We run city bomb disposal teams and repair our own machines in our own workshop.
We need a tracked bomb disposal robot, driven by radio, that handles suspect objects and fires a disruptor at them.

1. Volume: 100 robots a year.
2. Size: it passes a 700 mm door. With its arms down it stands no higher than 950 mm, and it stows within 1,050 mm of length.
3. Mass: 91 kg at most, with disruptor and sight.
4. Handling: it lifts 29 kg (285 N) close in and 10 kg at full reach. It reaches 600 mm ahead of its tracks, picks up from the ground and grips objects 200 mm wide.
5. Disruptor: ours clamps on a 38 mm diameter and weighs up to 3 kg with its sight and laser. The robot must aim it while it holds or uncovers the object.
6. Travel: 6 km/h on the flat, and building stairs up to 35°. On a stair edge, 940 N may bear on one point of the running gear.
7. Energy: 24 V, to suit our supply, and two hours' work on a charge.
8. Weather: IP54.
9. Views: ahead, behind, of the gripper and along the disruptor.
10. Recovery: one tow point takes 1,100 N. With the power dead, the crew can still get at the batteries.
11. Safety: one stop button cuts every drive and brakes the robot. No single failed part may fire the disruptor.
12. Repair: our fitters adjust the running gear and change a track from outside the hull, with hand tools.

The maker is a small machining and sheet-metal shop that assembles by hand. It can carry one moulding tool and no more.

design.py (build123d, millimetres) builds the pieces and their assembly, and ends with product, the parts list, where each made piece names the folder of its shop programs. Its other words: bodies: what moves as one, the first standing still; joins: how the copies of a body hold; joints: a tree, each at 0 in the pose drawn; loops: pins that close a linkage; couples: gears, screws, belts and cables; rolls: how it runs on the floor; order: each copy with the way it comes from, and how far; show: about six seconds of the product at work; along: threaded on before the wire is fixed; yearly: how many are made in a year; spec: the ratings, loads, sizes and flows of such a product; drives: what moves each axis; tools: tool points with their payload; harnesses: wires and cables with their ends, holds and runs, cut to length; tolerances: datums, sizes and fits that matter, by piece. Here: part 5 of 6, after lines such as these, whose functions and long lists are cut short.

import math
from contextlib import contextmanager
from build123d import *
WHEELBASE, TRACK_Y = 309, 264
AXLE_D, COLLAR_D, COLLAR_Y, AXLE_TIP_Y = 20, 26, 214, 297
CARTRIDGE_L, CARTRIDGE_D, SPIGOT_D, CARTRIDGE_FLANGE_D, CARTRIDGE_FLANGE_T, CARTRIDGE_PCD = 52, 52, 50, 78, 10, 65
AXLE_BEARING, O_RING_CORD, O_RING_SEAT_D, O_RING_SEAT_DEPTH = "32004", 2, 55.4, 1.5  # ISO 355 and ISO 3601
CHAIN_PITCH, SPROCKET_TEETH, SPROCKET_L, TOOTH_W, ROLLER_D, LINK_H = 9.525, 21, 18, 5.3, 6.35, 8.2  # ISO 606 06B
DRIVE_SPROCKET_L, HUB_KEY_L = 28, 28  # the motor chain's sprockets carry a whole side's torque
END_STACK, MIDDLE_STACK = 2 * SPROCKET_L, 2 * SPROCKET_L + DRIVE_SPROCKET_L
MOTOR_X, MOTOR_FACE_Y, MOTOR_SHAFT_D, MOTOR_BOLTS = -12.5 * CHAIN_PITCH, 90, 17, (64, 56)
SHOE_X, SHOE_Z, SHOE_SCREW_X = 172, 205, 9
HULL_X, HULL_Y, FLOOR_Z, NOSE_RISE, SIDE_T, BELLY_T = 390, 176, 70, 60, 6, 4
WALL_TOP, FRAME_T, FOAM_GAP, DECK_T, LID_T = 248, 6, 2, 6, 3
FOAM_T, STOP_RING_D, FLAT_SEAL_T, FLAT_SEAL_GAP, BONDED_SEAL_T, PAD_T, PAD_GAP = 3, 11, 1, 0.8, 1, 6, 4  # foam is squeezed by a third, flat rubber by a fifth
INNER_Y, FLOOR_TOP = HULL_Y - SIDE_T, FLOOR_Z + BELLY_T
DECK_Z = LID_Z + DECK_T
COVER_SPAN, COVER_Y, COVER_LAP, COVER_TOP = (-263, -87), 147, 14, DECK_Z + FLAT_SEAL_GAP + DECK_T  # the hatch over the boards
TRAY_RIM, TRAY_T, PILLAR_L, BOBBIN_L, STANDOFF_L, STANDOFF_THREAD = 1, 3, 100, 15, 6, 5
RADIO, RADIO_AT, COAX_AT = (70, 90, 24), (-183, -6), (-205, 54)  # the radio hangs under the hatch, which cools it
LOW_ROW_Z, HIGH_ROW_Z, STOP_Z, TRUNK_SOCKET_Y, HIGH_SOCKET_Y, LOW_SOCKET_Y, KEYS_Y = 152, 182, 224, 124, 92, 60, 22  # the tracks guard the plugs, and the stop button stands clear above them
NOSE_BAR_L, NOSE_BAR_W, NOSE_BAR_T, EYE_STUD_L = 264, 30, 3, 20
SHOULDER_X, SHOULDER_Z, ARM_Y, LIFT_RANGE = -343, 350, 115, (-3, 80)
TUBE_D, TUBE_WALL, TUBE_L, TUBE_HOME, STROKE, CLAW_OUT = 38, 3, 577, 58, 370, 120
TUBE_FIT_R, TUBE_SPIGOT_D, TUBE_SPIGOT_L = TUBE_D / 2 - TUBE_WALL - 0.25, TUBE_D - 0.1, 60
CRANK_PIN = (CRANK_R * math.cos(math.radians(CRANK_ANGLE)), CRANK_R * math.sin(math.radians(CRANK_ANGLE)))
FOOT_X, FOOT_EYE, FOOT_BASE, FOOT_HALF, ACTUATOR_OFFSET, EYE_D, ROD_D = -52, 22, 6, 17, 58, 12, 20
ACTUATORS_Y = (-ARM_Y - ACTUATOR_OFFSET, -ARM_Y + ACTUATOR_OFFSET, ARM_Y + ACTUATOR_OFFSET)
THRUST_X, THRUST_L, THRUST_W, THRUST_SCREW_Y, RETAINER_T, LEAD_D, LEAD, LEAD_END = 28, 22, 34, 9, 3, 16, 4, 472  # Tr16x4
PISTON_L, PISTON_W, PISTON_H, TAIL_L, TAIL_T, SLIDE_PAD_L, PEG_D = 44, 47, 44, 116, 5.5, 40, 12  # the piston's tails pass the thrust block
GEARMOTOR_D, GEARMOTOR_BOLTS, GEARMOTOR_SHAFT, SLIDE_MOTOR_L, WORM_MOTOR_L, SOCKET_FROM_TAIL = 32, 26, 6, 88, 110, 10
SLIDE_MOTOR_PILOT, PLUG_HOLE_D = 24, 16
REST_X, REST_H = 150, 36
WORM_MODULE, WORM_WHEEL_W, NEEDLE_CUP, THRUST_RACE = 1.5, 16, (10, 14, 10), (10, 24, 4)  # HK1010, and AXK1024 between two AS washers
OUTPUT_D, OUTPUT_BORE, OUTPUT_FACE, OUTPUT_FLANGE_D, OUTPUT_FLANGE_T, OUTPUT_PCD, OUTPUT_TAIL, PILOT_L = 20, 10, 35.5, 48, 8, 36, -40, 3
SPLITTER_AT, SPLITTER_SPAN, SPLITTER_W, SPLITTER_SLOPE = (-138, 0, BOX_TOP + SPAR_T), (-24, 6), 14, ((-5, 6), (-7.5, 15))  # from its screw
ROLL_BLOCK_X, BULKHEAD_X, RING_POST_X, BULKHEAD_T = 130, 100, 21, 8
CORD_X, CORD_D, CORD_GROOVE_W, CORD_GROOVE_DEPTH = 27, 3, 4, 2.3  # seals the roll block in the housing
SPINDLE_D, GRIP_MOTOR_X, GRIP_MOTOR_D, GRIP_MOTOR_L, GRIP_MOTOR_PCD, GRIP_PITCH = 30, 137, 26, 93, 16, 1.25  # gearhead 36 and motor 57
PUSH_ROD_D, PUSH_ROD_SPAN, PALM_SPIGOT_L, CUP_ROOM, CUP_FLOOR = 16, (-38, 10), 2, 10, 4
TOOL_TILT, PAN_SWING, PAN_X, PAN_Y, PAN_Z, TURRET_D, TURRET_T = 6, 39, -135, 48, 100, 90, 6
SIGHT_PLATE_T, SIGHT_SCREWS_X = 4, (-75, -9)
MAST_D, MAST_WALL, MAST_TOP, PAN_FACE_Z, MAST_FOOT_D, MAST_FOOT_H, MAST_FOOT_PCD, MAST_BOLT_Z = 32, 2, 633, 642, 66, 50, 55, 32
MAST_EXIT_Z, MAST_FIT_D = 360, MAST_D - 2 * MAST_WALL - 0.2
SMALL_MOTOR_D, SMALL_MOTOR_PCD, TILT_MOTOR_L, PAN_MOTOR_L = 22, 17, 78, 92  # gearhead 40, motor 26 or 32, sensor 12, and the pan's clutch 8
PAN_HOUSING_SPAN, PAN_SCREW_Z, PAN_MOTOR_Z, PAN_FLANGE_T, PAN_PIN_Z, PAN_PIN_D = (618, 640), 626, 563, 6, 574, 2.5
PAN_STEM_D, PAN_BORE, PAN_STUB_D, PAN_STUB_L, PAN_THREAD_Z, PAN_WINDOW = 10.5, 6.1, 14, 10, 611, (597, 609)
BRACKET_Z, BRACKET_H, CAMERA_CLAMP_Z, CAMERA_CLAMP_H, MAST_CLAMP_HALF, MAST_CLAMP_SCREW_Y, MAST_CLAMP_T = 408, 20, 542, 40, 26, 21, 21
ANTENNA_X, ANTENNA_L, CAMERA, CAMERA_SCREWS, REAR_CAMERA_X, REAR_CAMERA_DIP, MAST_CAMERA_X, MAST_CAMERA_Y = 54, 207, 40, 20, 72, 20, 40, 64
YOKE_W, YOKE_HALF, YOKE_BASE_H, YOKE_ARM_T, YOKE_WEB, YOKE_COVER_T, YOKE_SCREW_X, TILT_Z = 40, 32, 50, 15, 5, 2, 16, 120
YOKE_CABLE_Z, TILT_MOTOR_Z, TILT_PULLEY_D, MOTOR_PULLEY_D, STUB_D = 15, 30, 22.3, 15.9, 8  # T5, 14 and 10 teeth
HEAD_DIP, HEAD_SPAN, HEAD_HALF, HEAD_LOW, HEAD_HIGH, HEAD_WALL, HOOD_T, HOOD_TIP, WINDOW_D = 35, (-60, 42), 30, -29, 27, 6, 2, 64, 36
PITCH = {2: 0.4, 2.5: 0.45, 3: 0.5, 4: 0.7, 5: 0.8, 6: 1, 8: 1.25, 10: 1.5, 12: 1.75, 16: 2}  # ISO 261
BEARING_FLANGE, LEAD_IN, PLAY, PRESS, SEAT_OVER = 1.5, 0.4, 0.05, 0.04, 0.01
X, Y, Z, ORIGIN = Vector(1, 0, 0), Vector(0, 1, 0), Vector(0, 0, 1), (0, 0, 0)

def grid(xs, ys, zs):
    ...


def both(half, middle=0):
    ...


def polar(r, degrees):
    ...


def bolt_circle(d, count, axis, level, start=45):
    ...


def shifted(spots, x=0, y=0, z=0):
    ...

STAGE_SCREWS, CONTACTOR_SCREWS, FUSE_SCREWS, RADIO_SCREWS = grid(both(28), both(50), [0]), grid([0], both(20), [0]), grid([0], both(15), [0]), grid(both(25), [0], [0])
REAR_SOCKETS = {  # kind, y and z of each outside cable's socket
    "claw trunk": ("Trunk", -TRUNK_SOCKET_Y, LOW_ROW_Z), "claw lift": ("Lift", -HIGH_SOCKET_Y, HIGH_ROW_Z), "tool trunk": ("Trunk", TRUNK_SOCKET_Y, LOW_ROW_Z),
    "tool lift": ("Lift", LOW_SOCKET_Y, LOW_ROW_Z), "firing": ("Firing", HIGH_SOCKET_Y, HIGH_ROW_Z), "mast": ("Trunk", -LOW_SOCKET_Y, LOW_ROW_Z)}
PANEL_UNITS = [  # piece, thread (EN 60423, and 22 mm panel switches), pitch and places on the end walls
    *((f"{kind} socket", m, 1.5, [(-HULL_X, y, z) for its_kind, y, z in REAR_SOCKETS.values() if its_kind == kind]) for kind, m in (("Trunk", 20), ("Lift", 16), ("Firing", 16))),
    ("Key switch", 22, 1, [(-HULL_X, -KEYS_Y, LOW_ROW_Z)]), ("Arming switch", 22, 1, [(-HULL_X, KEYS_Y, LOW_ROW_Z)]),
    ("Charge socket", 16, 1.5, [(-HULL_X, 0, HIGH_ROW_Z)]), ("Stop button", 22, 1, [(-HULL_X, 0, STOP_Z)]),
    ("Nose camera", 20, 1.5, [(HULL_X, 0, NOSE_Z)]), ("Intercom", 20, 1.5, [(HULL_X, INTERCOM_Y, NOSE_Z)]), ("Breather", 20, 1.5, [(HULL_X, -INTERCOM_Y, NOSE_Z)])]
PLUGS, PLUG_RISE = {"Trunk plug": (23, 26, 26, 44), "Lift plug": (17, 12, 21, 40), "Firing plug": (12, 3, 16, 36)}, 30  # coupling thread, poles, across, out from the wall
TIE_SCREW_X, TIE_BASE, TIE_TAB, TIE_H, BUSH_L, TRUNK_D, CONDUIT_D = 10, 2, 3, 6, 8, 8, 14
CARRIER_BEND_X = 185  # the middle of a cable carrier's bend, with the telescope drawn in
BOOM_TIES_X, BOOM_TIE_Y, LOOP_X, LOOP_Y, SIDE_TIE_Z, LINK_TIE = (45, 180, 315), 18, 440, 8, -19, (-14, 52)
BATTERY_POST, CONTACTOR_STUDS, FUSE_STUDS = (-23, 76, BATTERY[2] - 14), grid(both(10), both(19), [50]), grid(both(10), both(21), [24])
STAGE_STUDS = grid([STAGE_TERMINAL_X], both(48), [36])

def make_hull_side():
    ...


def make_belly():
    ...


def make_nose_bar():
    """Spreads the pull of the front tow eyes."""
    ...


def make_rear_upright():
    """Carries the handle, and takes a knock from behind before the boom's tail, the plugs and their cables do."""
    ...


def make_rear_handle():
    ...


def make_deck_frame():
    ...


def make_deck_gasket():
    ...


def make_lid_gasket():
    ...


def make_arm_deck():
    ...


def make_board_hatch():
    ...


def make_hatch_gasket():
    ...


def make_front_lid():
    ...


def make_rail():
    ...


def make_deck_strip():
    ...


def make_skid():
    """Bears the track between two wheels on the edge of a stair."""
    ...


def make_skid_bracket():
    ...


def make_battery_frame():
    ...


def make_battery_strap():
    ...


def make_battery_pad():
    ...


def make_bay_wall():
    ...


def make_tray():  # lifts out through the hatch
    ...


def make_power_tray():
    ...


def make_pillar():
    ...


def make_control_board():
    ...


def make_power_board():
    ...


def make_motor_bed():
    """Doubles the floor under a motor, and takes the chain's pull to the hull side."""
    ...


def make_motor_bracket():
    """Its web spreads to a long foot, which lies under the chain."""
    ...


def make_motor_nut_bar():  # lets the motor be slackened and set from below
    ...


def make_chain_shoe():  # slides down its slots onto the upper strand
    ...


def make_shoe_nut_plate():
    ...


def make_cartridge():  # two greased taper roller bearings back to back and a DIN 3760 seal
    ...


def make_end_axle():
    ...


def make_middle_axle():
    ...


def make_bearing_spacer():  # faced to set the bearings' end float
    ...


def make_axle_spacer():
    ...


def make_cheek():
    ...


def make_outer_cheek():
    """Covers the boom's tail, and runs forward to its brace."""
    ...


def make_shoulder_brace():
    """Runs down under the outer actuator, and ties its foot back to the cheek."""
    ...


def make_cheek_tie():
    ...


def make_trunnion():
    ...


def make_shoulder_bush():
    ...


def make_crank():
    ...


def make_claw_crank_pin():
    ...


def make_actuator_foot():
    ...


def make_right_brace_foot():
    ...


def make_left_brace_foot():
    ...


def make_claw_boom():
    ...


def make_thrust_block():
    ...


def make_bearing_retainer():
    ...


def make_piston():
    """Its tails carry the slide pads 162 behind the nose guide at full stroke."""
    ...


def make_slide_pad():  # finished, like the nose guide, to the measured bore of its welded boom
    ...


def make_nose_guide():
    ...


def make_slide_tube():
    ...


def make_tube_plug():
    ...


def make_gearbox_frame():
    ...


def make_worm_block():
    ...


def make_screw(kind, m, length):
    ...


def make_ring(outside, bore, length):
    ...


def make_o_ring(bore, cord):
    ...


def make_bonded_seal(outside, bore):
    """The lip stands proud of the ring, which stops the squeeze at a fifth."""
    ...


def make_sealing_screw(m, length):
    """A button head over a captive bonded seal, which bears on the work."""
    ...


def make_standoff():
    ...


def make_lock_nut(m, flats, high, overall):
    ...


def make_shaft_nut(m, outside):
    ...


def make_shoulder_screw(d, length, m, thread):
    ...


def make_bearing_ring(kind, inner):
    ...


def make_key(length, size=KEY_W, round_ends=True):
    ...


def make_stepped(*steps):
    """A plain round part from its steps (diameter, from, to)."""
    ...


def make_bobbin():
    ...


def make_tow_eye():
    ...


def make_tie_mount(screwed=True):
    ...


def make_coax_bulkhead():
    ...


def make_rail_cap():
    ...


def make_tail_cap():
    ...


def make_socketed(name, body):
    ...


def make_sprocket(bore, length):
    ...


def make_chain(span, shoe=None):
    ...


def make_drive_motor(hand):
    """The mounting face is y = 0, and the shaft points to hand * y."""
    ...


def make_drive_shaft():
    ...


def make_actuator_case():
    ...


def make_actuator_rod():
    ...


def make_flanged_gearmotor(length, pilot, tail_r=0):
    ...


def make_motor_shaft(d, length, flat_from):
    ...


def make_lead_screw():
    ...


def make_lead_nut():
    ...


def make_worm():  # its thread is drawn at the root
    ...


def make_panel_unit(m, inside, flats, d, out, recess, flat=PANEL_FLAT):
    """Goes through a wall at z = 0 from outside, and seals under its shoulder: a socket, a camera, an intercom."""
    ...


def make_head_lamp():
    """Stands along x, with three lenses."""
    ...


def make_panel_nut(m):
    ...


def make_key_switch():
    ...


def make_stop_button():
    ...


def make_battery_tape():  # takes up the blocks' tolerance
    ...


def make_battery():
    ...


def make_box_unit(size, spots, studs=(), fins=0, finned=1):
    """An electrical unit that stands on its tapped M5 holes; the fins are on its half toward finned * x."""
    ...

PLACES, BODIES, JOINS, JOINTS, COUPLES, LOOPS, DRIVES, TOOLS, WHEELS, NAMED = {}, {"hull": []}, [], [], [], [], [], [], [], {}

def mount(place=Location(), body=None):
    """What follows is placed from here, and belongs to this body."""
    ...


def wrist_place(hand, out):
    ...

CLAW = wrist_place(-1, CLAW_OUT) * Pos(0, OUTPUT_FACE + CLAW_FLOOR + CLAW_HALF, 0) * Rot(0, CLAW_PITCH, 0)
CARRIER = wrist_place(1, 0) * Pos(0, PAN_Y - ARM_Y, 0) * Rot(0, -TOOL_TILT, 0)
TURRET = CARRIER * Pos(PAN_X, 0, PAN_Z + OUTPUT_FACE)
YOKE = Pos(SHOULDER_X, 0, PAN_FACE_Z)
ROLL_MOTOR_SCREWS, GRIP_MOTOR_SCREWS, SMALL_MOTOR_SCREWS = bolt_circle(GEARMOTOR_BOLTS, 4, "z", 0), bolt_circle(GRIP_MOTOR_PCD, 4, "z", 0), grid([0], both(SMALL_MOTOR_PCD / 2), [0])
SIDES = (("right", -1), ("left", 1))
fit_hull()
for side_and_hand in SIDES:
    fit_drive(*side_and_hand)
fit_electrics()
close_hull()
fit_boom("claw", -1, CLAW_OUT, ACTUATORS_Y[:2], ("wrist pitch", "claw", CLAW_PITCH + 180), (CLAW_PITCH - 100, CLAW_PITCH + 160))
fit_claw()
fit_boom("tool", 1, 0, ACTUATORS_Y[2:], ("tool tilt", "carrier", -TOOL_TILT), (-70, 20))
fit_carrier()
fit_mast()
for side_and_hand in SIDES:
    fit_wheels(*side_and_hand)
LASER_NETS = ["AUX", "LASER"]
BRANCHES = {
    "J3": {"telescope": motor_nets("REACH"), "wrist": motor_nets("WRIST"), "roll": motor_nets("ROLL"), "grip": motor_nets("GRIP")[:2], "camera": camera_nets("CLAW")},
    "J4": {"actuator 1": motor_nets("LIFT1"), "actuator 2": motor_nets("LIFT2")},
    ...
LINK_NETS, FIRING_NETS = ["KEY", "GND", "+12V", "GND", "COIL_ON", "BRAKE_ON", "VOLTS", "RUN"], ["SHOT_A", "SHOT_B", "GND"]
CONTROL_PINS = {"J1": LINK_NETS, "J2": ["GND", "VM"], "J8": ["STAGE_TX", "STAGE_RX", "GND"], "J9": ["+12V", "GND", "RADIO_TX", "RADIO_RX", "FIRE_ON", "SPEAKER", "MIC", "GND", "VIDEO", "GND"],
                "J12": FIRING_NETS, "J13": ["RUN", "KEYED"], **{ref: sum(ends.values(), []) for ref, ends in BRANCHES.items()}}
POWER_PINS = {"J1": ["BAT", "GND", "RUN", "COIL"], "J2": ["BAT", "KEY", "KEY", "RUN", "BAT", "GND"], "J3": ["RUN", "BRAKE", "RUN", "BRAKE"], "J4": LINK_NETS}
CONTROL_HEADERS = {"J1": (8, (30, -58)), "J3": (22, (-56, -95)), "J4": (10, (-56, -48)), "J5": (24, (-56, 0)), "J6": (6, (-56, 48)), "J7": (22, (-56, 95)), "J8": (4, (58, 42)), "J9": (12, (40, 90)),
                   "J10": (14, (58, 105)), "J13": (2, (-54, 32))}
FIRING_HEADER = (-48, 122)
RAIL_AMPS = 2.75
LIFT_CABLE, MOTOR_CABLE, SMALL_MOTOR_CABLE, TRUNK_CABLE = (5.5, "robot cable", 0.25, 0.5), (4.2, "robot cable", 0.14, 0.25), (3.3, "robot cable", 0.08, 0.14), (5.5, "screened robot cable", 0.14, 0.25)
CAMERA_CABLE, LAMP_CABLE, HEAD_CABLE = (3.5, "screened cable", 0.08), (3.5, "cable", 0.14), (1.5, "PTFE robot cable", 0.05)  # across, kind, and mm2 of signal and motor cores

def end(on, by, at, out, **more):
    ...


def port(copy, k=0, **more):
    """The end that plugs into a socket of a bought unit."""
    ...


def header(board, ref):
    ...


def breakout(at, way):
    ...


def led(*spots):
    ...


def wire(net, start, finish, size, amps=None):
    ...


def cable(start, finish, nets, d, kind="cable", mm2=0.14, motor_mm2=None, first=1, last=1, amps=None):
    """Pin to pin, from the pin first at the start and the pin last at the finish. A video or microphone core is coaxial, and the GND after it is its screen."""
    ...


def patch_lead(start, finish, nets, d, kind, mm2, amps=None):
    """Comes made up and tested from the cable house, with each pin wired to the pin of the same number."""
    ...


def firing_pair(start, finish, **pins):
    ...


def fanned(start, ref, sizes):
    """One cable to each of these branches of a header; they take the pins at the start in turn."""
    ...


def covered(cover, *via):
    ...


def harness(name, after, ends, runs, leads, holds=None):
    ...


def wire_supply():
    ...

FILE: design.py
def wire_signals():
    after, wall = NAMED["boards"], 14 - HULL_X
    for ref, name, length, size in (("J3", "claw trunk", 210, (7.3, "hybrid cable", 0.25)), ("J4", "claw lift", 195, (7.6, "cable", 0.5)), ("J5", "mast", 218, (7, "hybrid cable", 0.14)),
                                    ("J6", "tool lift", 205, (6.2, "cable", 0.5)), ("J7", "tool trunk", 210, (7.3, "hybrid cable", 0.25)), ("J12", "firing", 190, ())):
        (_, y, z), start = REAR_SOCKETS[name], CONTROL_HEADERS[ref][1][1] if size else FIRING_HEADER[1]
        ends = {"control": {**header("Control", ref), "keyed": "it is too short to reach a like header"}, "socket": end(rear_socket(name), "mould", (wall, y, z), X)}  # soldered and potted
        harness(f"{name.capitalize()} tail", after, ends, [["control", length, *led((-255, (3 * start + y) / 4, 236), (-325, y, (z + 220) / 2)), "socket"]],
                [patch_lead("control", "socket", CONTROL_PINS[ref], *size) if size else firing_pair("control", "socket")])
    switch = lambda piece, y, z: end(piece, "spade 2.8", (30 - HULL_X, y, z), X, row=Y, pitch=8)
    harness("Key and stop", after, {"power": header("Power", "J2"), "key": switch("Key switch-1", -KEYS_Y, LOW_ROW_Z), "stop": switch("Stop button-1", 0, STOP_Z),
                                    "charge": end("Charge socket-1", "spade 2.8", (wall, 0, HIGH_ROW_Z), X, row=Y, pitch=6), "split": {"by": "strip", **breakout((-305, -28, 208), -X)}},
            [covered("sleeve", "power", 158, *led((32, -104, 236), (-5, -152, 230)), "right 1", 65, "right 2", 117, *led((-SHOE_X, -161, 242)), "right 3", 195, *led((-280, -140, 205), (-282, -60, 200)), "split"),
             ["split", 85, *led((-326, -24, 190), (-328, -20, 165)), "key"], ["split", 58, "stop"], ["split", 75, *led((-335, -12, 192)), "charge"]],
            [cable("power", "split", POWER_PINS["J2"], 6.2, mm2=0.5, amps=3),
             *(wire(net, f"split.{pin}", f"{('key', 'stop', 'charge')[(pin - 1) // 2]}.{2 - pin % 2}", "0.5 mm2", 3) for pin, net in enumerate(POWER_PINS["J2"], 1))])
    harness("Arming lead", after, {"control": header("Control", "J13"), "switch": switch("Arming switch-1", KEYS_Y, LOW_ROW_Z)},
            [["control", 170, *led((-252, 30, 232), (-318, 24, 190), (-328, 20, 165)), "switch"]], [cable("control", "switch", CONTROL_PINS["J13"], 5, mm2=0.5)])
    harness("Board link", after, {"power": header("Power", "J4"), "control": header("Control", "J1")}, [covered("sleeve", "control", 143, *led((-122, -60, 240)), "beam 1", 84, *led((24, -66, 238)), "power")],
            [patch_lead("power", "control", LINK_NETS, 6.2, "cable", 0.34, RAIL_AMPS)])
    harness("Stage signals", after, {"control": header("Control", "J8"), "stage": port("Drive stage-1")},
            [["control", 115, *led((-98, 36, 234)), "beam 3", 155, *led((16, 18, 200)), "stage"]], [cable("control", "stage", CONTROL_PINS["J8"], 4.3, mm2=0.25)])
    harness("Radio lead", after, {"control": header("Control", "J9"), "radio": port("Radio-1")},
            [covered("sleeve", "control", 180, *led((-112, 92, 241), (-76, 72, 245), (-80, 34, 248), (-115, 22, 252)), "radio")],
            [patch_lead("control", "radio", CONTROL_PINS["J9"], 5.4, "hybrid cable", 0.25, 0.7)])
    lamps = {f"{side} lamp": port(f"Head lamp-{k}") for k, (side, _) in enumerate(SIDES, 1)}
    harness("Nose", after, {"plug": header("Control", "J10"), "camera": port("Nose camera-1"), "intercom": port("Intercom-1"), **lamps},
            [covered("sleeve", "plug", 105, *led((-108, 122, 236), (-84, 154, 230)), "left 1", 85, "left 2", 85, "left 3", 120, *led((SHOE_X, 161, 242)), "left 4", 71, "left 5"),
             ["left 5", 138, *led((335, 130, 222), (338, 85, 208)), "intercom"], ["left 5", 208, *led((328, 130, 220), (330, 20, 206)), "camera"], ["left 5", 98, "left lamp"],
             ["left 5", 112, *led((360, 148, 228)), "nose 1", 140, "nose 2", 150, *led((368, -125, 210), (366, -148, 192)), "right lamp"]],
            fanned("plug", "J10", {"camera": CAMERA_CABLE, "intercom": CAMERA_CABLE, "right lamp": LAMP_CABLE, "left lamp": LAMP_CABLE}))
    harness("Radio coax", "Coax bulkhead-1", {"radio": port("Radio-1", 1), "deck": end("Coax bulkhead-1", "SMA", (*COAX_AT, COVER_TOP - DECK_T - 8), -Z, exit=Y)},
            [["radio", 110, *led((-165, 80, 244), (-184, 96, 242), (-203, 80, 240)), "deck"]], [{"kind": "coax RG316", "d": 2.5, "from": "radio", "to": "deck"}])


def rear_socket(name):
    kind = REAR_SOCKETS[name][0]
    return f"{kind} socket-{[other for other, spot in REAR_SOCKETS.items() if spot[0] == kind].index(name) + 1}"


def rear_plug(name):
    kind, y, z = REAR_SOCKETS[name]
    m, poles, d, length = PLUGS[f"{kind} plug"]
    return end(rear_socket(name), f"M{m} {poles}", (d / 2 - length - HULL_X, y, z + PLUG_RISE), Z, drawn=NAMED[name], keyed="by the coding of its insert")


def wire_lift(arm, hand, ref, rise, actuators):
    ends, runs = {"plug": rear_plug(f"{arm} lift")}, []
    for k in actuators:
        y = ACTUATORS_Y[k - 1]
        inward = 1 if y < hand * ARM_Y else -1
        ends[f"actuator {k}"] = end(f"Lift actuator-{k}", "mould", (FOOT_X - 30, y + 21 * inward, DECK_Z + FOOT_EYE + 20), Y * inward)  # the unit's own sealed lead
        runs.append([f"{arm} deck 2", 145, *led((FOOT_X - 60, hand * ARM_Y - 8 * inward, DECK_Z + 28)), f"actuator {k}"])
    runs.append(covered("sleeve", "plug", rise, *led((-410, hand * 58, DECK_Z + 20), (-370, hand * 49, DECK_Z + 14)), f"{arm} deck 1", 138, *led((-262, hand * 52, COVER_TOP + 6), (-238, hand * 100, COVER_TOP + 9)), f"{arm} deck 2"))
    harness(f"{arm.title()} lift", NAMED[f"{arm} end"], ends, runs, fanned("plug", ref, dict.fromkeys(BRANCHES[ref], LIFT_CABLE)))


def through_shaft(name):
    """From a gearbox's cable arm through both bushes of its hollow shaft; all three turn together."""
    return [f"{name} arm", 42, f"{name} tail", 72, f"{name} bush"]


def wire_boom(arm, hand, ref, out, rolling, pitch, **plugs):
    """Over the shoulder, along the boom and through the cable carrier to the splitter on the wrist, and from there to the wrist's motor."""
    ends, beyond = {"plug": rear_plug(f"{arm} trunk"), **plugs}, len(BRANCHES[ref]["telescope"])
    cables = [*fanned("plug", ref, {"telescope": MOTOR_CABLE}), cable("plug", "splitter", CONTROL_PINS[ref][beyond:], *TRUNK_CABLE, first=beyond + 1)]
    with mount(Pos(SHOULDER_X, hand * ARM_Y, SHOULDER_Z)):
        ends["telescope"], bend = port(NAMED[f"{arm} telescope"], exit=X), CARRIER_BEND_X + out / 2
        runs = [covered("sleeve", "plug", 342, *led((-100, hand * 16, 0), (-66, hand * 20, 54)), f"{arm} boom 1", 135, *led((CRANK_PIN[0], hand * BOOM_TIE_Y, 36)), f"{arm} boom 2", 134, f"{arm} boom 3", 148, *led((375, hand * 42, 22)),
                        f"{arm} boom side", 185, *led((505, hand * 42, 10), (495, hand * 15, 46)), f"{arm} loop foot"),
                [f"{arm} boom 1", 160, *led((70, hand * 6, 40), (60, -hand * 14, 40), (10, -hand * 8, 40)), "telescope"],
                covered("conduit 10", f"{arm} loop foot", rolling, *led((bend + 20, -hand * LOOP_Y, 38), (bend - 44, -hand * LOOP_Y / 2, 85), (bend - 10, 0, 134)),
                        f"{arm} spar 1", 140, f"{arm} spar 2", 140, f"{arm} spar 3", 47, "splitter")]
        if "firing" in ends:  # the firing pair is moulded into the splitter uncut
            runs.append(covered("sleeve", "firing", 315, *led((-88, -23, -40), (-88, -21, 26), (-52, 4, 58)), "tool boom 1"))
            cables.append(firing_pair("firing", "splitter", last=len(CONTROL_PINS[ref])))
    with mount(wrist_place(hand, out)):
        ends["splitter"] = splitter_end(arm, (SPLITTER_SPAN[0], 0, CONDUIT_D / 2), -X)
        harness(f"{arm.title()} trunk", NAMED[f"{arm} end"], ends, runs, cables)
        harness(f"{arm.title()} wrist lead", NAMED[f"{arm} end"], {"splitter": splitter_end(arm, (SPLITTER_SPAN[0] + 6, hand * SPLITTER_W / 2, CONDUIT_D / 2), Y * hand), "wrist": port(NAMED[pitch], exit=-Z)},
                [["splitter", 205, *led((-166, hand * 38, 60), (-184, hand * 42, 10), (-162, hand * 42, -26)), "wrist"]], fanned("splitter", ref, {"wrist": MOTOR_CABLE}))


def splitter_end(arm, spot, out):
    return end(NAMED[f"{arm} splitter"], "mould", shifted([spot], *SPLITTER_AT)[0], out)


def wrist_bow(arm, hand, out, pitch, length, bow):
    """From the splitter's sloping face in a free loop to the wrist's cable arm, and through its shaft."""
    with mount(wrist_place(hand, out)):
        low, high = (Vector(x, 0, z) for x, z in SPLITTER_SLOPE)
        start = splitter_end(arm, tuple((low + high) / 2), Y.cross(high - low).normalized())
        return {"splitter": start}, [covered("braid", "splitter", length, *led(*((x, hand * y, z) for x, y, z in bow)), f"{pitch} arm"), through_shaft(pitch)]


def wire_claw():
    wire_boom("claw", -1, "J3", CLAW_OUT, 405, "wrist pitch")
    ends, runs = wrist_bow("claw", -1, CLAW_OUT, "wrist pitch", 285, [(-100, 4, 92), (-45, 26, 112), (12, 56, 98), (22, 61, 58)])
    with mount(CLAW):
        ends["roll"] = port(NAMED["claw roll"], fitted_in_place=True)
        ends["grip"] = end("Slip ring-1", "solder", (RING_POST_X - 12, 0, 0), -X, row=Z, pitch=3)
        ends["camera"] = port("Claw camera-1", fitted_in_place=True)
        runs += [["wrist pitch bush", length, *led(*spots), branch] for branch, length, spots in (("roll", 60, [(-8, -10, -2)]), ("grip", 55, [(-6, -10, -4)]), ("camera", 55, [(0, -12, -6)]))]
        tail = GRIP_MOTOR_X - GRIP_MOTOR_L
        harness("Grip leads", NAMED["grip"], {"rotor": end("Slip ring rotor-1", "lead", (tail - CUP_ROOM, 0, 0), X, row=Z, pitch=2), "motor": end(NAMED["grip"], "solder", (tail, 0, 0), -X, row=Z, pitch=8)},
                [["rotor", 62, *led(*((tail - CUP_ROOM + 3 + k, *polar(8, 90 * k)) for k in range(5))), "motor"]],
                [wire(net, f"rotor.{pin}", f"motor.{pin}", "AWG26 PTFE") for pin, net in enumerate(BRANCHES["J3"]["grip"], 1)])
    harness("Claw leads", NAMED["claw end"], ends, runs, fanned("splitter", "J3", {"roll": SMALL_MOTOR_CABLE, "grip": (3, "robot cable", 0.25), "camera": (2.8, "screened robot cable", 0.08)}))


def wire_tool():
    wire_boom("tool", 1, "J7", 0, 430, "tool tilt", firing=rear_plug("firing"))
    ends, runs = wrist_bow("tool", 1, 0, "tool tilt", 270, [(-100, 12, 92), (-30, 52, 92)])
    with mount(CARRIER):
        ends["pan"] = port(NAMED["tool pan"], fitted_in_place=True)
        loop = led(*((PAN_X - x, y, z) for x, y, z in ((62, 28, 66), (112, 8, 58), (108, -52, 50), (50, -82, 42), (6, -60, 40))))
        runs += [covered("braid", "tool tilt bush", 125, *led((0, -18, 0), (-6, -42, 18)), "carrier link", 95, *led((-45, -44, 69)), "tool pan feed 1", 112, *led((PAN_X - 22, -40, 66)), "tool pan feed 2",
                         310, *loop, "tool pan arm"),
                 through_shaft("tool pan"), ["carrier link", 130, *led((-26, -42, 67), (-34, -50, 42), (-12, -46, 24)), "pan"]]
    with mount(TURRET):
        ends["sight"] = port("Sighting camera-1", exit=-Z, fitted_in_place=True)
        ends["tool"] = port("Disruptor barrel-1", exit=-Z, fitted_in_place=True)
        runs += [["tool pan bush", 210, *led((2, -2, 24), (26, -2, 44), (38, 20, 50), (18, 40, 56), (-6, 42, 80)), "sight"],
                 ["tool pan bush", 128, *led((5, 1, 19), (28, 2, 24), (48, 22, 26), (47, 47, 46)), "tool"]]
        harness("Laser lead", NAMED["tool end"], {"sight": port("Sighting camera-1", 1), "laser": port("Aiming laser-1")},
                [["sight", 135, *led((-38, 62, 110), (-54, 56, 56)), "laser"]], [cable("sight", "laser", LASER_NETS, 3)])
    harness("Tool leads", NAMED["tool end"], ends, runs, [*fanned("splitter", "J7", {"pan": SMALL_MOTOR_CABLE, "sight": (3.2, "screened robot cable", 0.08)}), firing_pair("splitter", "tool", first=len(CONTROL_PINS["J7"]))])


def wire_mast():
    """The head is wired on the bench; the rest of the harness is drawn out of the mast as the head is lowered into it."""
    later = {"after": NAMED["yoke"]}
    ends = {"plug": {**rear_plug("mast"), "fitted_in_place": True, **later}}
    for k, (branch, angled) in enumerate((("rear", {}), ("mast", {"exit": X})), 1):
        ends[branch] = port(f"Drive camera-{k}", keyed="by a numbered sleeve; a swap only exchanges two views", fitted_in_place=True, **angled, **later)
    with mount(Pos(SHOULDER_X, 0, 0)):
        ends["pan"] = end(NAMED["camera pan"], "mould", (0, 0, PAN_MOTOR_Z - PAN_MOTOR_L), -Z)  # the unit's own lead
        holds = {"fork": {"tie": "Mast-1", **breakout((-MAST_D / 2 - 4.6, 0, 329), Z), **later}, "mast tie": {"tie": "Mast-1", **breakout((0, -MAST_D / 2 - 1.7, 452), Z), **later},
                 "pan tie": {"tie": NAMED["camera pan"], **breakout((-SMALL_MOTOR_D / 2 - 1.5, 0, PAN_MOTOR_Z - 12), Z)}, "under motor": breakout((-3, 0, PAN_MOTOR_Z - PAN_MOTOR_L - 32), Z)}
        coil = led(*((*polar(10.5, 225 + 45 * k), PAN_PIN_Z + 1 + k) for k in range(27)), (4, 0, PAN_WINDOW[1] - 6), (0, 0, PAN_THREAD_Z))
        runs = [covered("sleeve", "plug", 182, *led((-76, -52, 244), (-54, -20, 280)), "fork", 123, *led((-15, 0, MAST_EXIT_Z), (0, 0, MAST_EXIT_Z + 30)), "under motor"),
                ["under motor", 34, "pan"], ["under motor", 116, *led((-12.5, 0, PAN_MOTOR_Z - PAN_MOTOR_L)), "pan tie", 280, *coil, "mast bush"],
                covered("sleeve", "fork", 150, *led((-24, 20, 362), (-32, 42, 330), (-44, 26, 316)), "rear"), covered("sleeve", "fork", 140, *led((-22, -14, 360), (-5, -32, 405)), "mast tie", 105, "mast")]
        harness("Antenna coax", NAMED["yoke"], {"deck": end("Coax bulkhead-1", "SMA", (COAX_AT[0] - SHOULDER_X, COAX_AT[1], COVER_TOP + 11), Z), "antenna": end("Antenna-1", "SMA", (ANTENNA_X, 0, BRACKET_Z - BRACKET_H / 2 - 4), -Z)},
                [["deck", 150, "antenna"]], [{"kind": "coax RG316", "d": 2.5, "from": "deck", "to": "antenna"}])
    ends["zoom"] = port("Zoom camera-1", fitted_in_place=True)
    with mount(YOKE):
        ends["tilt"] = port(NAMED["camera tilt"], fitted_in_place=True)
        under_motor = lambda hand: led((hand * 2, -10, YOKE_CABLE_Z), (hand * 2, -34, YOKE_CABLE_Z), (hand * 9, -42, 19), (hand * 13.3, -42, TILT_MOTOR_Z), (hand * 9, -42, 44))
        runs += [["mast bush", 125, *under_motor(-1), *led((-9, -42, 58), (-3, -42, 62)), "tilt"],
                 ["mast bush", 185, *under_motor(1), *led((6, -42, 100), (0, -43, TILT_Z - 4), (0, -35, TILT_Z), (0, -25, TILT_Z)), "zoom"]]
    harness("Mast", NAMED["head"], ends, runs, fanned("plug", "J5", {"pan": SMALL_MOTOR_CABLE, "tilt": HEAD_CABLE, "zoom": HEAD_CABLE, "rear": CAMERA_CABLE, "mast": CAMERA_CABLE}), holds)


wire_supply()
wire_signals()
wire_lift("claw", -1, "J4", 195, (1, 2))
wire_lift("tool", 1, "J6", 215, (3,))
wire_claw()
wire_tool()
wire_mast()


# ---------------------------------------------------------------- Pieces
SHEET, BAR, STEEL, STAINLESS, ACETAL, BRONZE = "aluminium 5052-H32", "aluminium 6061-T6", "alloy steel 42CrMo4", "stainless steel 303", "acetal (POM)", "phosphor bronze"
BLACK, ANODISED, BLACK_PLASTIC, RUBBER = "#1e1f22 paint", "#1e1f22 anodised", "black plastic", "black rubber"
MADE = [
    (SHEET, BLACK, ["Hull side", "Belly", "Deck frame", "Battery frame", "Motor bed", "Nose bar", "Front lid", "Rim half"]),
    (SHEET, ANODISED, ["Claw cover", "Gear cover", "Cable arm", "Carrier spar", "Camera hood", "Sight plate"]),
    (SHEET, "aluminium", ["Battery strap", "Bay wall", "Tray", "Power tray", "Motor bracket", "Bearing retainer"]),
    (BAR, BLACK, ["Claw boom", "Tool boom", "Crank"]),
    (BAR, ANODISED, ["Arm deck", "Board hatch", "Skid bracket", "Cartridge", "Hub", "Cheek", "Actuator foot", "Slide tube", "Gearbox plate", "Gearbox frame", "Claw housing", "Roll block", "Carrier link", "Turret disc", "Cradle",
                  "Tool clamp", "Mast foot", "Mast", "Antenna bracket", "Rear camera bracket", "Mast camera bracket", "Mast clamp", "Yoke base", "Yoke arm", "Camera housing", "Cheek tie", "Finger post",
                  "Yoke wiring arm", "Yoke cover", "Pan housing", "Lens bezel", "Outer cheek", "Shoulder brace", "Right brace foot", "Left brace foot", "Rear upright", "Rear handle", "Turret plate", "Turret frame"]),
    (BAR, "aluminium", ["Pillar", "Axle spacer", "Thrust block", "Piston", "Tube plug", "Worm block", "Motor bulkhead", "Slip ring post", "Pan motor flange"]),
    ("aluminium 6063-T6", "aluminium", ["Rail", "Deck strip"]),
    ("aluminium 7075-T6", ANODISED, ["Finger plate", "Palm"]),
    (STEEL, "zinc steel", ["End axle", "Middle axle"]),
    (STEEL, "blackened steel", ["Trunnion", "Claw crank pin", "Tool crank pin", "Output shaft", "Spindle"]),
    (STEEL, "steel", ["Roll gear", "Roll pinion", "Bearing spacer", "Spindle spacer", "Grip screw", "Thrust sleeve"]),
    ("structural steel S355", BLACK, ["Track guide"]),
    ("mild steel S235", "zinc steel", ["Motor nut bar", "Shoe nut plate"]),
    ("aluminium 7075-T6", "#b59a45 paint", ["Finger tip"]),
    (STAINLESS, "stainless steel", ["Tilt stub", "Cable stub", "Pan spindle", "Pan spacer", "Wheel spacer"]),
    (BRONZE, "bronze", ["Shoulder bush", "Push rod", "Die block", "Finger spacer"]),
    (ACETAL, BLACK_PLASTIC, ["Skid", "Chain shoe", "Slide pad", "Nose guide", "Rotor cup"]),
    ("rubber NR", RUBBER, ["Track"]),
    ("FR4", "green plastic", ["Control board", "Power board"]),
    ("rubber EPDM", RUBBER, ["Hatch gasket", "Grip pad"]),
    ("foam", RUBBER, ["Deck gasket", "Lid gasket", "Battery pad"]),  # closed-cell EPDM
]


def threads(male, d, pitch, spots, way, length):
    return [{"male": male, "d": d, "pitch": pitch, "from": list(spot), "to": list(Vector(*spot) + way * length)} for spot in spots]


def taps(m, spots, way, length):
    return threads(False, m, PITCH[m], spots, way, length)


def stud(m, pitch, length, start=0):
    return threads(True, m, pitch, [(0, 0, -start)], -Z, length)


def unit(name, finish, grams, tapped_holes=None, **more):
    return {"bought": name, "finish": finish, "grams": grams, **({"threads": tapped_holes} if tapped_holes else {}), **more}


LIFT_ACTUATOR = "linear actuator 24 V 70 W, 2.5 kN, 135 mm stroke, self-locking, with limit switches, potentiometer and hand crank socket"
ENCODER = "multi-turn absolute encoder (no battery, analogue output)"
TELESCOPE_MOTOR = f"geared DC motor 32 mm 24 V 50 W 23:1 with {ENCODER} and push-pull socket"
WORM_MOTOR = f"geared DC motor 32 mm 24 V 35 W 66:1 with {ENCODER} and push-pull socket"
TURRET_MOTOR = f"sealed geared DC motor 32 mm 24 V 20 W 111:1 with {ENCODER} and push-pull socket"
ROLL_MOTOR = f"geared DC motor 25 mm 24 V 20 W with 32 mm planetary gearhead 246:1 and {ENCODER}"
GRIP_MOTOR = "geared DC motor 26 mm 24 V 50 W 186:1, planetary, with two flats on its shaft"
TILT_MOTOR = f"geared DC motor 22 mm 24 V 5 W 530:1 with {ENCODER}"
PAN_MOTOR = "geared DC motor 22 mm 24 V 5 W 400:1 with slip clutch, absolute angle sensor on the output and cross-drilled shaft"
LEAD_SCREW = "lead screw Tr16x4 with machined end and bronze nut"
WORM_SET = "worm reducer set module 1.5, 40:1, 40 mm centres, hardened and ground steel worm and aluminium bronze wheel"
SLIP_RING = "capsule slip ring 12.5 mm, 2 x 4 A, two rings to a pole"
DISRUPTOR = "recoilless water-jet disruptor, 38 mm clamp diameter"
BOUGHT = {
    "Tyre": unit("pneumatic knobby tyre 3.00-4, 254 across, four plies, with tube and angled valve", "#2b2c2e rubber", 950, material="rubber"),
    "Track ply": unit("endless woven polyester belting EP400, 66 x 1.5 x 2020, punched", "white fabric", 190, material="fabric"),
    "Sprocket": unit("sprocket 06B, 21 teeth, 20 mm keyed bore", "steel", 165),
    "Driven sprocket": unit("sprocket 06B, 21 teeth, 28 long, 20 mm keyed bore", "steel", 230),
    "Motor sprocket": unit("sprocket 06B, 21 teeth, 28 long, 17 mm keyed bore", "steel", 245),
    "Axle chain": unit("roller chain 06B, 86 links", "blackened steel", 335),
    "Motor chain": unit("roller chain 06B, 46 links", "blackened steel", 180),
    "Axle seal": unit("shaft seal DIN 3760 26x42x7", RUBBER, 9, material="rubber NBR"),
    "Cartridge O-ring": {"bought": f"ORING {SPIGOT_D}x{O_RING_CORD}"},
    "Seal cord": unit(f"O-ring cord {CORD_D} mm, cut to length", RUBBER, 0.5, material="rubber EPDM"),
    **{f"Dowel {size}": {"bought": f"ISO2338 {size}"} for size in ("2.5x10", "5x14", "5x18")},
    "End washer": unit("wide washer DIN 9021 8.4", "zinc steel", 6),
    **{f"Washer M{m}": {"bought": f"ISO7089 M{m}"} for m in (8, 16)},
    **{f"Lock nut M{m}": {"bought": f"ISO7040 M{m}"} for m in (5, 6, 8, 16)},
    **{f"Key {size}": unit(f"parallel key DIN 6885 A {size}", "steel", grams) for size, grams in (("2x2x16", 0.5), ("6x6x28", 8), ("6x6x32", 9))},
    **{f"Key {size}": unit(f"square-ended parallel key DIN 6885 B, cut to {size}", "steel", grams) for size, grams in (("6x6x27", 8), ("6x6x35", 10), ("6x6x63", 18))},
    **{f"Shaft nut M{m}": unit(f"self-locking slotted shaft nut M{m}x1", "steel", m, threads(False, m, 1, [ORIGIN], Z, 6)) for m in (12, 20)},
    "Shoulder screw 12x25": unit("shoulder screw ISO 7379 12x25 M10", "stainless steel", 42, stud(10, 1.5, 9, 25)),
    "Shoulder screw 8x35": unit("shoulder screw ISO 7379 8x35 M6", "stainless steel", 20, stud(6, 1, 9, 35)),
    "Cross pin": unit("shoulder screw ISO 7379 10x40 M8, grade 12.9", "blackened steel", 37, stud(8, 1.25, 13, 40)),
    "Rivet": unit("belt rivet 4 x 14 with an 11 mm flat head", "stainless steel", 2.2, set=True),
    **{f"Bearing {kind} {ring}": {"bought": f"BEARING {kind}"} for kind in ("688", "6801") for ring in ("outer", "inner")},
    **{f"Bearing {AXLE_BEARING} {ring}": unit(f"tapered roller bearing {AXLE_BEARING} X", "steel", grams) for ring, grams in (("outer", 68), ("inner", 30))},
    "Needle bearing": unit("drawn cup needle roller bearing HK1010", "steel", 4),
    "Thrust bearing": unit("needle roller thrust bearing AXK1024 with two AS1024 washers", "steel", 9),
    **{f"Bearing {kind} {ring}": unit(f"{words} ball bearing {kind}-2RS", "steel", grams) for kind, words, grams in (("3001", "double-row angular contact", 15), ("F6804", "flanged", 10), ("F6806", "flanged", 13)) for ring in ("outer", "inner")},
    "Tow eye": unit("eye bolt DIN 580 M8, long shank", "stainless steel", 55, stud(8, 1.25, EYE_STUD_L)),
    "Rubber mount": unit("anti-vibration mount 15x15 M5 male-female", RUBBER, 9, stud(5, 0.8, 8) + taps(5, [(0, 0, BOBBIN_L)], -Z, 7)),
    "Boom rest": unit("rubber buffer 30x36 with M6 stud", RUBBER, 38, stud(6, 1, 12)),
    "Board spacer": unit("hexagon standoff M3 x 6, male-female", "brass", 1.2, stud(3, PITCH[3], STANDOFF_THREAD) + taps(3, [(0, 0, STANDOFF_L)], -Z, STANDOFF_THREAD)),
    "Rail cap": unit("end cap for 40 x 40 slotted profile", BLACK_PLASTIC, 6, material="PA6"),
    "Tail cap": unit("ribbed end plug for 60x60x4 tube", BLACK_PLASTIC, 14, material="HDPE"),
    "Tie mount": unit("screw-on cable tie mount, M4", BLACK_PLASTIC, 0.6, material="PA6"),
    "Adhesive tie mount": unit("self-adhesive cable tie mount 19 x 19", "white plastic", 0.9, material="PA6"),
    "Cable splitter": unit("moulded cable splitter with an M4 eye, supplied on its cables", BLACK_PLASTIC, 6, material="PA6"),
    **{f"Cable bush {d}": unit(f"cable bush {d} x {BUSH_L}", RUBBER, 0.7, material="rubber EPDM") for d in (6, OUTPUT_BORE)},
    "Cable sleeve": unit("rubber cable sleeve 5.5 x 3.5 x 13", RUBBER, 0.3, material="rubber CR"),
    "Coax bulkhead": unit("sealed SMA bulkhead adapter, M10 x 1", "brass", 12, stud(10, 1, DECK_T)),
    "Blanking plug": unit("blanking plug for a 16 mm hole", RUBBER, 1.5, material="rubber EPDM"),
    "Plug grommet": unit("sleeve grommet for a 16 mm hole and a 12 mm plug", RUBBER, 0.4, material="rubber EPDM"),
    "Mast grommet": unit("flanged grommet for a 16 mm hole", RUBBER, 0.7, material="rubber EPDM"),
    "Lift actuator": unit(LIFT_ACTUATOR, "#aab0b4 paint", 950),
    "Lift actuator rod": unit(LIFT_ACTUATOR, "stainless steel", 200),
    "Telescope motor": unit(TELESCOPE_MOTOR, "steel", 320, taps(3, grid(both(GEARMOTOR_BOLTS / 2), both(GEARMOTOR_BOLTS / 2), [0]), -Z, 7)),
    "Telescope motor shaft": unit(TELESCOPE_MOTOR, "steel", 8),
    "Worm motor": unit(WORM_MOTOR, "steel", 390, taps(3, grid(both(GEARMOTOR_BOLTS / 2), both(GEARMOTOR_BOLTS / 2), [0]), -Z, 7)),
    "Worm motor shaft": unit(WORM_MOTOR, "steel", 8),
    "Turret motor": unit(TURRET_MOTOR, BLACK, 300, taps(3, grid(both(GEARMOTOR_BOLTS / 2), both(GEARMOTOR_BOLTS / 2), [0]), -Z, 7)),
    "Turret motor shaft": unit(TURRET_MOTOR, "steel", 8),
    "Lead screw": unit(LEAD_SCREW, "steel", 520, threads(True, 12, 1, [(0, 0, THRUST_X + 2)], Z, 8)),
    "Lead nut": unit(LEAD_SCREW, "bronze", 155, taps(5, [(TUBE_FIT_R, 0, PISTON_L / 2)], -X, 7) + taps(5, [(-TUBE_FIT_R, 0, PISTON_L / 2)], X, 7)),
    "Worm": unit(WORM_SET, "steel", 90),
    "Worm wheel": unit(WORM_SET, "bronze", 380),
    "Roll motor": unit(ROLL_MOTOR, "steel", 350, taps(3, ROLL_MOTOR_SCREWS, -Z, 6)),
    "Roll motor shaft": unit(ROLL_MOTOR, "steel", 16),

    "Grip motor": unit(GRIP_MOTOR, "steel", 280, taps(3, GRIP_MOTOR_SCREWS, -Z, 6)),
    "Grip motor shaft": unit(GRIP_MOTOR, "steel", 9),
    "Thrust washer": unit("sintered bronze thrust washer 12x24x1.5", "bronze", 4),
    "Slip ring": unit(SLIP_RING, BLACK_PLASTIC, 10),
    "Slip ring rotor": unit(SLIP_RING, BLACK_PLASTIC, 2),
    "Pan motor": unit(PAN_MOTOR, "steel", 155, taps(2, bolt_circle(SMALL_MOTOR_PCD, 4, "z", 0), -Z, 6)),
    "Pan motor shaft": unit(PAN_MOTOR, "steel", 6),
    "Tilt motor": unit(TILT_MOTOR, "steel", 130, taps(2, SMALL_MOTOR_SCREWS, -Z, 6)),
    "Tilt motor shaft": unit(TILT_MOTOR, "steel", 3),
    "Motor pulley": unit("timing pulley T5, 10 teeth, 4 mm D-bore", "aluminium", 3),
    "Tilt pulley": unit("timing pulley T5, 14 teeth, 8 mm D-bore", "aluminium", 5),
    "Tilt belt": unit("timing belt T5 240 x 6, steel cords", RUBBER, 3, material="TPU"),
    "Zoom camera": unit("zoom camera block 12 V 3 W", BLACK_PLASTIC, 150, taps(3, grid((-35, 5), [0], [HEAD_LOW + 4]), Z, 6)),
    "Camera window": unit("glass disc 36 x 2", "clear", 5, material="glass"),
    "Drive camera": unit("sealed camera with LED lamps 12 V 3 W, M8 socket", BLACK, 85, taps(4, grid(both(CAMERA_SCREWS / 2), [CAMERA / 2], [0]), -Y, 8)),
    "Claw camera": unit("sealed wedge camera with LED lamps 12 V 2 W", BLACK, 50),
    "Nose camera": unit("sealed panel camera with LED ring 12 V 3 W, M20", BLACK, 70, stud(20, 1.5, 8)),
    "Head lamp": unit("sealed LED work lamp 12 V 3 W with foot gasket", "#c9c6ba paint", 110),
    "Intercom": unit("sealed panel loudspeaker and microphone 12 V 2 W, M20", BLACK, 70, stud(20, 1.5, 8)),
    "Sighting camera": unit("aiming camera with sun hood 12 V 2 W, M8 socket and M5 outlet for a laser", BLACK, 260, taps(5, grid(SIGHT_SCREWS_X, [0], [0]), Z, 8)),
    "Aiming laser": unit("aiming laser and range finder 12 V 1 W, M5 socket", BLACK, 190),
    "Disruptor barrel": unit(DISRUPTOR, "stainless steel", 650),
    "Disruptor body": unit(DISRUPTOR, "blackened steel", 900),
    "Antenna": unit("fibreglass antenna 2.4 GHz, M16 foot with SMA socket", "white plastic", 110, stud(16, 1.5, BRACKET_H + 4)),
    "Trunk socket": unit("sealed panel socket M23, 26 poles, M20 thread", "stainless steel", 45, stud(20, 1.5, 8) + stud(23, 1, 10, -14)),
    "Lift socket": unit("sealed panel socket M17, 12 poles, M16 thread", "stainless steel", 22, stud(16, 1.5, 8) + stud(17, 1, 10, -14)),
    "Firing socket": unit("sealed panel socket M12, 3 poles, M16 thread", "stainless steel", 18, stud(16, 1.5, 8) + stud(12, 1, 10, -14)),
    **{name: unit(f"sealed right-angle plug M{m}, {poles} poles", BLACK, 3 * d, threads(False, m, 1, [(0, 0, 4)], Z, 10)) for name, (m, poles, d, _) in PLUGS.items()},
    "Charge socket": unit("sealed charging socket 24 V 5 A with female contacts and cap, M16 thread", BLACK_PLASTIC, 18, stud(16, 1.5, 8)),
    "Breather": unit("membrane vent for battery boxes, M20", BLACK_PLASTIC, 8, stud(20, 1.5, 8)),
    **{f"Panel nut M{m}": unit(f"gland lock nut M{m}x{pitch}", "brass", 5, threads(False, m, pitch, [ORIGIN], Z, 3.5)) for _, m, pitch, _ in PANEL_UNITS},
    **{f"Bonded seal M{m}": unit(f"bonded seal M{m}, stainless washer with NBR lip", "stainless steel", 0.5, material="rubber NBR") for m in (5, 6, 8)},
    **{f"Sealing screw M{m}x{length}": unit(f"sealing screw M{m}x{length}, socket button head with captive bonded NBR seal", "stainless steel", grams, stud(m, PITCH[m], length - BONDED_SEAL_T))
       for m, length, grams in ((5, 12, 3), (5, 16, 3.5), (6, 35, 8.5), (6, 60, 13), (8, 25, 12))},
    "Stop ring": unit("spacer ring 11x6.4x2", "stainless steel", 1),
    "Rail spacer": unit("spacer sleeve 10x6.4x12", "aluminium", 1.5),
    "Pin washer": unit("wide washer DIN 9021 6.4", "stainless steel", 3),
    "Key switch": unit("sealed key switch 22 mm 24 V 10 A", "stainless steel", 50, stud(22, 1, 10)),
    "Arming switch": unit("sealed key switch 22 mm 24 V 10 A, keyed differently, key free only when off", "stainless steel", 50, stud(22, 1, 10)),
    "Stop button": unit("sealed emergency stop button 22 mm 24 V 5 A, 40 mm head", "red plastic", 50, stud(22, 1, 10)),
    "Battery": unit("sealed lead-acid battery 12 V 20 Ah, M5 terminals", "dark grey plastic", 5900),
    "Battery tape": unit("self-adhesive EPDM foam tape 8 x 3", RUBBER, 2, material="foam"),
    "Drive stage": unit("two-channel motor driver 24 V 2 x 50 A with current sensing", "aluminium", 380, taps(5, STAGE_SCREWS, Z, 10)),
    "Contactor": unit("two-pole contactor 24 V 100 A, M5 studs", BLACK_PLASTIC, 200, taps(5, CONTACTOR_SCREWS, Z, 10)),
    "Fuse block": unit("three-way fuse block 32 V with fuses of 70 A, 10 A and 5 A, M5 studs", BLACK_PLASTIC, 90, taps(5, FUSE_SCREWS, Z, 10)),
    "Radio": unit("video and data radio 2.4 GHz 12 V 8 W", "aluminium", 170, taps(5, RADIO_SCREWS, Z, 10)),
}
for side_name, side_hand in SIDES:
    gearmotor = f"right-angle geared DC motor 24 V 550 W 22:1 with spring-applied brake, {side_name} hand"
    BOUGHT[f"{side_name.title()} drive motor"] = unit(gearmotor, "dark grey paint", 4300, taps(6, grid(both(MOTOR_BOLTS[0] / 2), [0], both(MOTOR_BOLTS[1] / 2)), Y * -side_hand, 14))
    BOUGHT[f"{side_name.title()} drive shaft"] = unit(gearmotor, "steel", 140, taps(8, [(0, 0, INNER_Y - END_STACK - MOTOR_FACE_Y)], -Z, 16))
SCREW_STANDARDS = {"Cap": "ISO4762", "Button": "ISO7380", "Countersunk": "ISO10642", "Hexagon": "ISO4017", "Set": "ISO4026"}
for words in map(str.split, PLACES):
    if words[0] in SCREW_STANDARDS:
        BOUGHT[" ".join(words)] = {"bought": f"{SCREW_STANDARDS[words[0]]} {words[2]}", "finish": "stainless steel"}


def copies(name, piece):
    return [place * piece for place in PLACES[name]]


if __name__ == "__main__":
    assembly = Compound(children=[
        *copies("Belly", make_belly()),  # Belly
        *copies("Battery frame", make_battery_frame()),  # Battery frame
        *copies("Hull side", make_hull_side()),  # Hull side
        *copies("Motor bed", make_motor_bed()),  # Motor bed
        *copies("Deck frame", make_deck_frame()),  # Deck frame
        *copies("Adhesive tie mount", make_tie_mount(False)),  # Adhesive tie mount
        *copies("Rail", make_rail()),  # Rail
        *copies("Rail cap", make_rail_cap()),  # Rail cap
        *copies("Rail spacer", make_ring(10, 6.4, 12)),  # Rail spacer
        *copies("Cap screw M6x35", make_screw("Cap", 6, 35)),  # Cap screw M6x35
        *copies("Skid", make_skid()),  # Skid
        *copies("Skid bracket", make_skid_bracket()),  # Skid bracket
        *copies("Button screw M5x25", make_screw("Button", 5, 25)),  # Button screw M5x25
        *copies("Button screw M5x16", make_screw("Button", 5, 16)),  # Button screw M5x16
        *copies("Tow eye", make_tow_eye()),  # Tow eye
        *copies("Nose bar", make_nose_bar()),  # Nose bar
        *copies("Bonded seal M8", make_bonded_seal(14, 8.7)),  # Bonded seal M8
        *copies("Lock nut M8", make_lock_nut(8, 13, 6.8, 9.2)),  # Lock nut M8
        *copies("Head lamp", make_socketed("Head lamp", make_head_lamp())),  # Head lamp
        *copies("Trunk socket", make_panel_unit(20, 14, 25, 23, 14, 1)),  # Trunk socket
        *copies("Panel nut M20", make_panel_nut(20)),  # Panel nut M20
        *copies("Lift socket", make_panel_unit(16, 14, 19, 17, 14, 1)),  # Lift socket
        *copies("Panel nut M16", make_panel_nut(16)),  # Panel nut M16
        *copies("Firing socket", make_panel_unit(16, 14, 19, 12, 14, 1)),  # Firing socket
        *copies("Key switch", make_key_switch()),  # Key switch
        *copies("Arming switch", make_key_switch()),  # Arming switch
        *copies("Panel nut M22", make_panel_nut(22)),  # Panel nut M22
        *copies("Stop button", make_stop_button()),  # Stop button
        *copies("Charge socket", make_panel_unit(16, 14, 19, 18, 16, 1)),  # Charge socket
        *copies("Nose camera", make_socketed("Nose camera", make_panel_unit(20, 24, 38, 36, 16, 3))),  # Nose camera
        *copies("Intercom", make_socketed("Intercom", make_panel_unit(20, 24, 46, 44, 12, 1))),  # Intercom
        *copies("Breather", make_panel_unit(20, 9, 24, 22, 7, 1, flat=0)),  # Breather
        *copies("Cartridge", make_cartridge()),  # Cartridge
        *copies("Cartridge O-ring", make_o_ring(SPIGOT_D, O_RING_CORD)),  # Cartridge O-ring
        *copies("Bearing 32004 outer", make_bearing_ring(AXLE_BEARING, False)),  # Bearing 32004 outer
        *copies("Bearing 32004 inner", make_bearing_ring(AXLE_BEARING, True)),  # Bearing 32004 inner
        *copies("Bearing spacer", make_bearing_spacer()),  # Bearing spacer
        *copies("Axle seal", make_ring(42, COLLAR_D, 7)),  # Axle seal
        *copies("End axle", make_end_axle()),  # End axle
        *copies("Key 6x6x28", make_key(HUB_KEY_L)),  # Key 6x6x28
        *copies("Key 6x6x35", make_key(END_STACK - 1, round_ends=False)),  # Key 6x6x35
        *copies("Cap screw M6x16", make_screw("Cap", 6, 16)),  # Cap screw M6x16
        *copies("Axle spacer", make_axle_spacer()),  # Axle spacer
        *copies("Sprocket", make_sprocket(AXLE_D, SPROCKET_L)),  # Sprocket
        *copies("End washer", make_ring(24, 8.4, 2)),  # End washer
        *copies("Button screw M8x16", make_screw("Button", 8, 16)),  # Button screw M8x16
        *copies("Middle axle", make_middle_axle()),  # Middle axle
        *copies("Key 6x6x63", make_key(MIDDLE_STACK - 1, round_ends=False)),  # Key 6x6x63
        *copies("Driven sprocket", make_sprocket(AXLE_D, DRIVE_SPROCKET_L)),  # Driven sprocket
        *copies("Motor bracket", make_motor_bracket()),  # Motor bracket
        *copies("Right drive motor", make_drive_motor(-1)),  # Right drive motor
        *copies("Right drive shaft", make_drive_shaft()),  # Right drive shaft
        *copies("Button screw M6x16", make_screw("Button", 6, 16)),  # Button screw M6x16
        *copies("Key 6x6x27", make_key(DRIVE_SPROCKET_L - 1, round_ends=False)),  # Key 6x6x27
        *copies("Motor sprocket", make_sprocket(MOTOR_SHAFT_D, DRIVE_SPROCKET_L)),  # Motor sprocket
        *copies("Motor nut bar", make_motor_nut_bar()),  # Motor nut bar
        *copies("Button screw M8x20", make_screw("Button", 8, 20)),  # Button screw M8x20
        *copies("Sealing screw M5x12", make_sealing_screw(5, 12)),  # Sealing screw M5x12
        *copies("Sealing screw M5x16", make_sealing_screw(5, 16)),  # Sealing screw M5x16
        *copies("Sealing screw M6x35", make_sealing_screw(6, 35)),  # Sealing screw M6x35
        *copies("Sealing screw M6x60", make_sealing_screw(6, 60)),  # Sealing screw M6x60
        *copies("Sealing screw M8x25", make_sealing_screw(8, 25)),  # Sealing screw M8x25
        *copies("Motor chain", make_chain(-MOTOR_X)),  # Motor chain
        *copies("Axle chain", make_chain(WHEELBASE, SHOE_X)),  # Axle chain
        *copies("Chain shoe", make_chain_shoe()),  # Chain shoe
        *copies("Shoe nut plate", make_shoe_nut_plate()),  # Shoe nut plate
        *copies("Bonded seal M6", make_bonded_seal(11, 6.7)),  # Bonded seal M6
        *copies("Bay wall", make_bay_wall()),  # Bay wall
        *copies("Bonded seal M5", make_bonded_seal(10, 5.7)),  # Bonded seal M5
        *copies("Lock nut M5", make_lock_nut(5, 8, 4.7, 6.2)),  # Lock nut M5
        *copies("Left drive motor", make_drive_motor(1)),  # Left drive motor
        *copies("Left drive shaft", make_drive_shaft()),  # Left drive shaft
        *copies("Contactor", make_box_unit((40, 56, 50), CONTACTOR_SCREWS, CONTACTOR_STUDS)),  # Contactor
        *copies("Button screw M5x12", make_screw("Button", 5, 12)),  # Button screw M5x12
        *copies("Fuse block", make_box_unit((40, 60, 24), FUSE_SCREWS, FUSE_STUDS)),  # Fuse block
        *copies("Drive stage", make_socketed("Drive stage", make_box_unit((70, 116, 36), STAGE_SCREWS, STAGE_STUDS, 11, -1))),  # Drive stage
        *copies("Pillar", make_pillar()),  # Pillar
        *copies("Rubber mount", make_bobbin()),  # Rubber mount
        *copies("Tray", make_tray()),  # Tray
        *copies("Power tray", make_power_tray()),  # Power tray
        *copies("Radio", make_socketed("Radio", make_box_unit(RADIO, RADIO_SCREWS, fins=8))),  # Radio
        *copies("Button screw M5x10", make_screw("Button", 5, 10)),  # Button screw M5x10
        *copies("Board spacer", make_standoff()),  # Board spacer
        *copies("Control board", make_control_board()),  # Control board
        *copies("Cap screw M3x12", make_screw("Cap", 3, 12)),  # Cap screw M3x12
        *copies("Power board", make_power_board()),  # Power board
        *copies("Button screw M5x8", make_screw("Button", 5, 8)),  # Button screw M5x8
        *copies("Battery tape", make_battery_tape()),  # Battery tape
        *copies("Battery", make_battery()),  # Battery
        *copies("Battery strap", make_battery_strap()),  # Battery strap
        *copies("Battery pad", make_battery_pad()),  # Battery pad
        *copies("Cap screw M5x8", make_screw("Cap", 5, 8)),  # Cap screw M5x8
        *copies("Lid gasket", make_lid_gasket()),  # Lid gasket
        *copies("Deck gasket", make_deck_gasket()),  # Deck gasket
        *copies("Stop ring", make_ring(STOP_RING_D, 6.4, FOAM_GAP)),  # Stop ring
        *copies("Arm deck", make_arm_deck()),  # Arm deck
        *copies("Cheek", make_cheek()),  # Cheek
        *copies("Cheek tie", make_cheek_tie()),  # Cheek tie
        *copies("Button screw M5x20", make_screw("Button", 5, 20)),  # Button screw M5x20
        *copies("Countersunk screw M6x20", make_screw("Countersunk", 6, 20)),  # Countersunk screw M6x20
        *copies("Actuator foot", make_actuator_foot()),  # Actuator foot
        *copies("Right brace foot", make_right_brace_foot()),  # Right brace foot
        *copies("Left brace foot", make_left_brace_foot()),  # Left brace foot
        *copies("Outer cheek", make_outer_cheek()),  # Outer cheek
        *copies("Shoulder brace", make_shoulder_brace()),  # Shoulder brace
        *copies("Rear upright", make_rear_upright()),  # Rear upright
        *copies("Rear handle", make_rear_handle()),  # Rear handle
        *copies("Button screw M6x12", make_screw("Button", 6, 12)),  # Button screw M6x12
        *copies("Tie mount", make_tie_mount()),  # Tie mount
        *copies("Button screw M4x6", make_screw("Button", 4, 6)),  # Button screw M4x6
        *copies("Hatch gasket", make_hatch_gasket()),  # Hatch gasket
        *copies("Board hatch", make_board_hatch()),  # Board hatch
        *copies("Coax bulkhead", make_coax_bulkhead()),  # Coax bulkhead
        *copies("Front lid", make_front_lid()),  # Front lid
        *copies("Deck strip", make_deck_strip()),  # Deck strip
        *copies("Boom rest", make_stepped((6, -12, 0), (30, 0, REST_H))),  # Boom rest
        *copies("Lock nut M6", make_lock_nut(6, 10, 5.2, 7)),  # Lock nut M6
        *copies("Claw boom", make_claw_boom()),  # Claw boom
        *copies("Crank", make_crank()),  # Crank
        *copies("Shoulder bush", make_shoulder_bush()),  # Shoulder bush
        *copies("Thrust block", make_thrust_block()),  # Thrust block
        *copies("Bearing 3001 outer", make_bearing_ring("3001", False)),  # Bearing 3001 outer
        *copies("Bearing 3001 inner", make_bearing_ring("3001", True)),  # Bearing 3001 inner
        *copies("Bearing retainer", make_bearing_retainer()),  # Bearing retainer
        *copies("Lead screw", make_lead_screw()),  # Lead screw
        *copies("Shaft nut M12", make_shaft_nut(12, 22)),  # Shaft nut M12
        *copies("Telescope motor", make_socketed("Telescope motor", make_flanged_gearmotor(SLIDE_MOTOR_L, SLIDE_MOTOR_PILOT))),  # Telescope motor
        *copies("Telescope motor shaft", make_motor_shaft(GEARMOTOR_SHAFT, 20, 2)),  # Telescope motor shaft
        *copies("Cap screw M3x30", make_screw("Cap", 3, 30)),  # Cap screw M3x30
        *copies("Plug grommet", make_ring(PLUG_HOLE_D + 0.5, 12.2, 4)),  # Plug grommet
        *copies("Tail cap", make_tail_cap()),  # Tail cap
        *copies("Slide tube", make_slide_tube()),  # Slide tube
        *copies("Lead nut", make_lead_nut()),  # Lead nut
        *copies("Piston", make_piston()),  # Piston
        *copies("Slide pad", make_slide_pad()),  # Slide pad
        *copies("Nose guide", make_nose_guide()),  # Nose guide
        *copies("Button screw M4x12", make_screw("Button", 4, 12)),  # Button screw M4x12
        *copies("Trunnion", make_trunnion()),  # Trunnion
        *copies("Lift actuator", make_actuator_case()),  # Lift actuator
        *copies("Lift actuator rod", make_actuator_rod()),  # Lift actuator rod
        *copies("Shoulder screw 12x25", make_shoulder_screw(12, 25, 10, 9)),  # Shoulder screw 12x25
        *copies("Claw crank pin", make_claw_crank_pin()),  # Claw crank pin
        *copies("Pin washer", make_ring(18, 6.4, 1.6)),  # Pin washer
        *copies("Button screw M6x10", make_screw("Button", 6, 10)),  # Button screw M6x10
        *copies("Tube plug", make_tube_plug()),  # Tube plug
        *copies("Gearbox frame", make_gearbox_frame()),  # Gearbox frame
        *copies("Worm block", make_worm_block()),  # Worm block
        *copies("Needle bearing", make_ring(NEEDLE_CUP[1] + PRESS, NEEDLE_CUP[0] + PLAY, NEEDLE_CUP[2])),  # Needle bearing
        *copies("Thrust bearing", make_ring(THRUST_RACE[1] - 2 * PLAY, THRUST_RACE[0] + 2 * PLAY, THRUST_RACE[2])),  # Thrust bearing
        *copies("Worm motor", make_socketed("Worm motor", make_flanged_gearmotor(WORM_MOTOR_L, NEEDLE_CUP[1]))),  # Worm motor
        *copies("Worm motor shaft", make_motor_shaft(GEARMOTOR_SHAFT, 20, 2)),  # Worm motor shaft
        *copies("Cap screw M3x20", make_screw("Cap", 3, 20)),  # Cap screw M3x20
        *copies("Worm", make_worm()),  # Worm
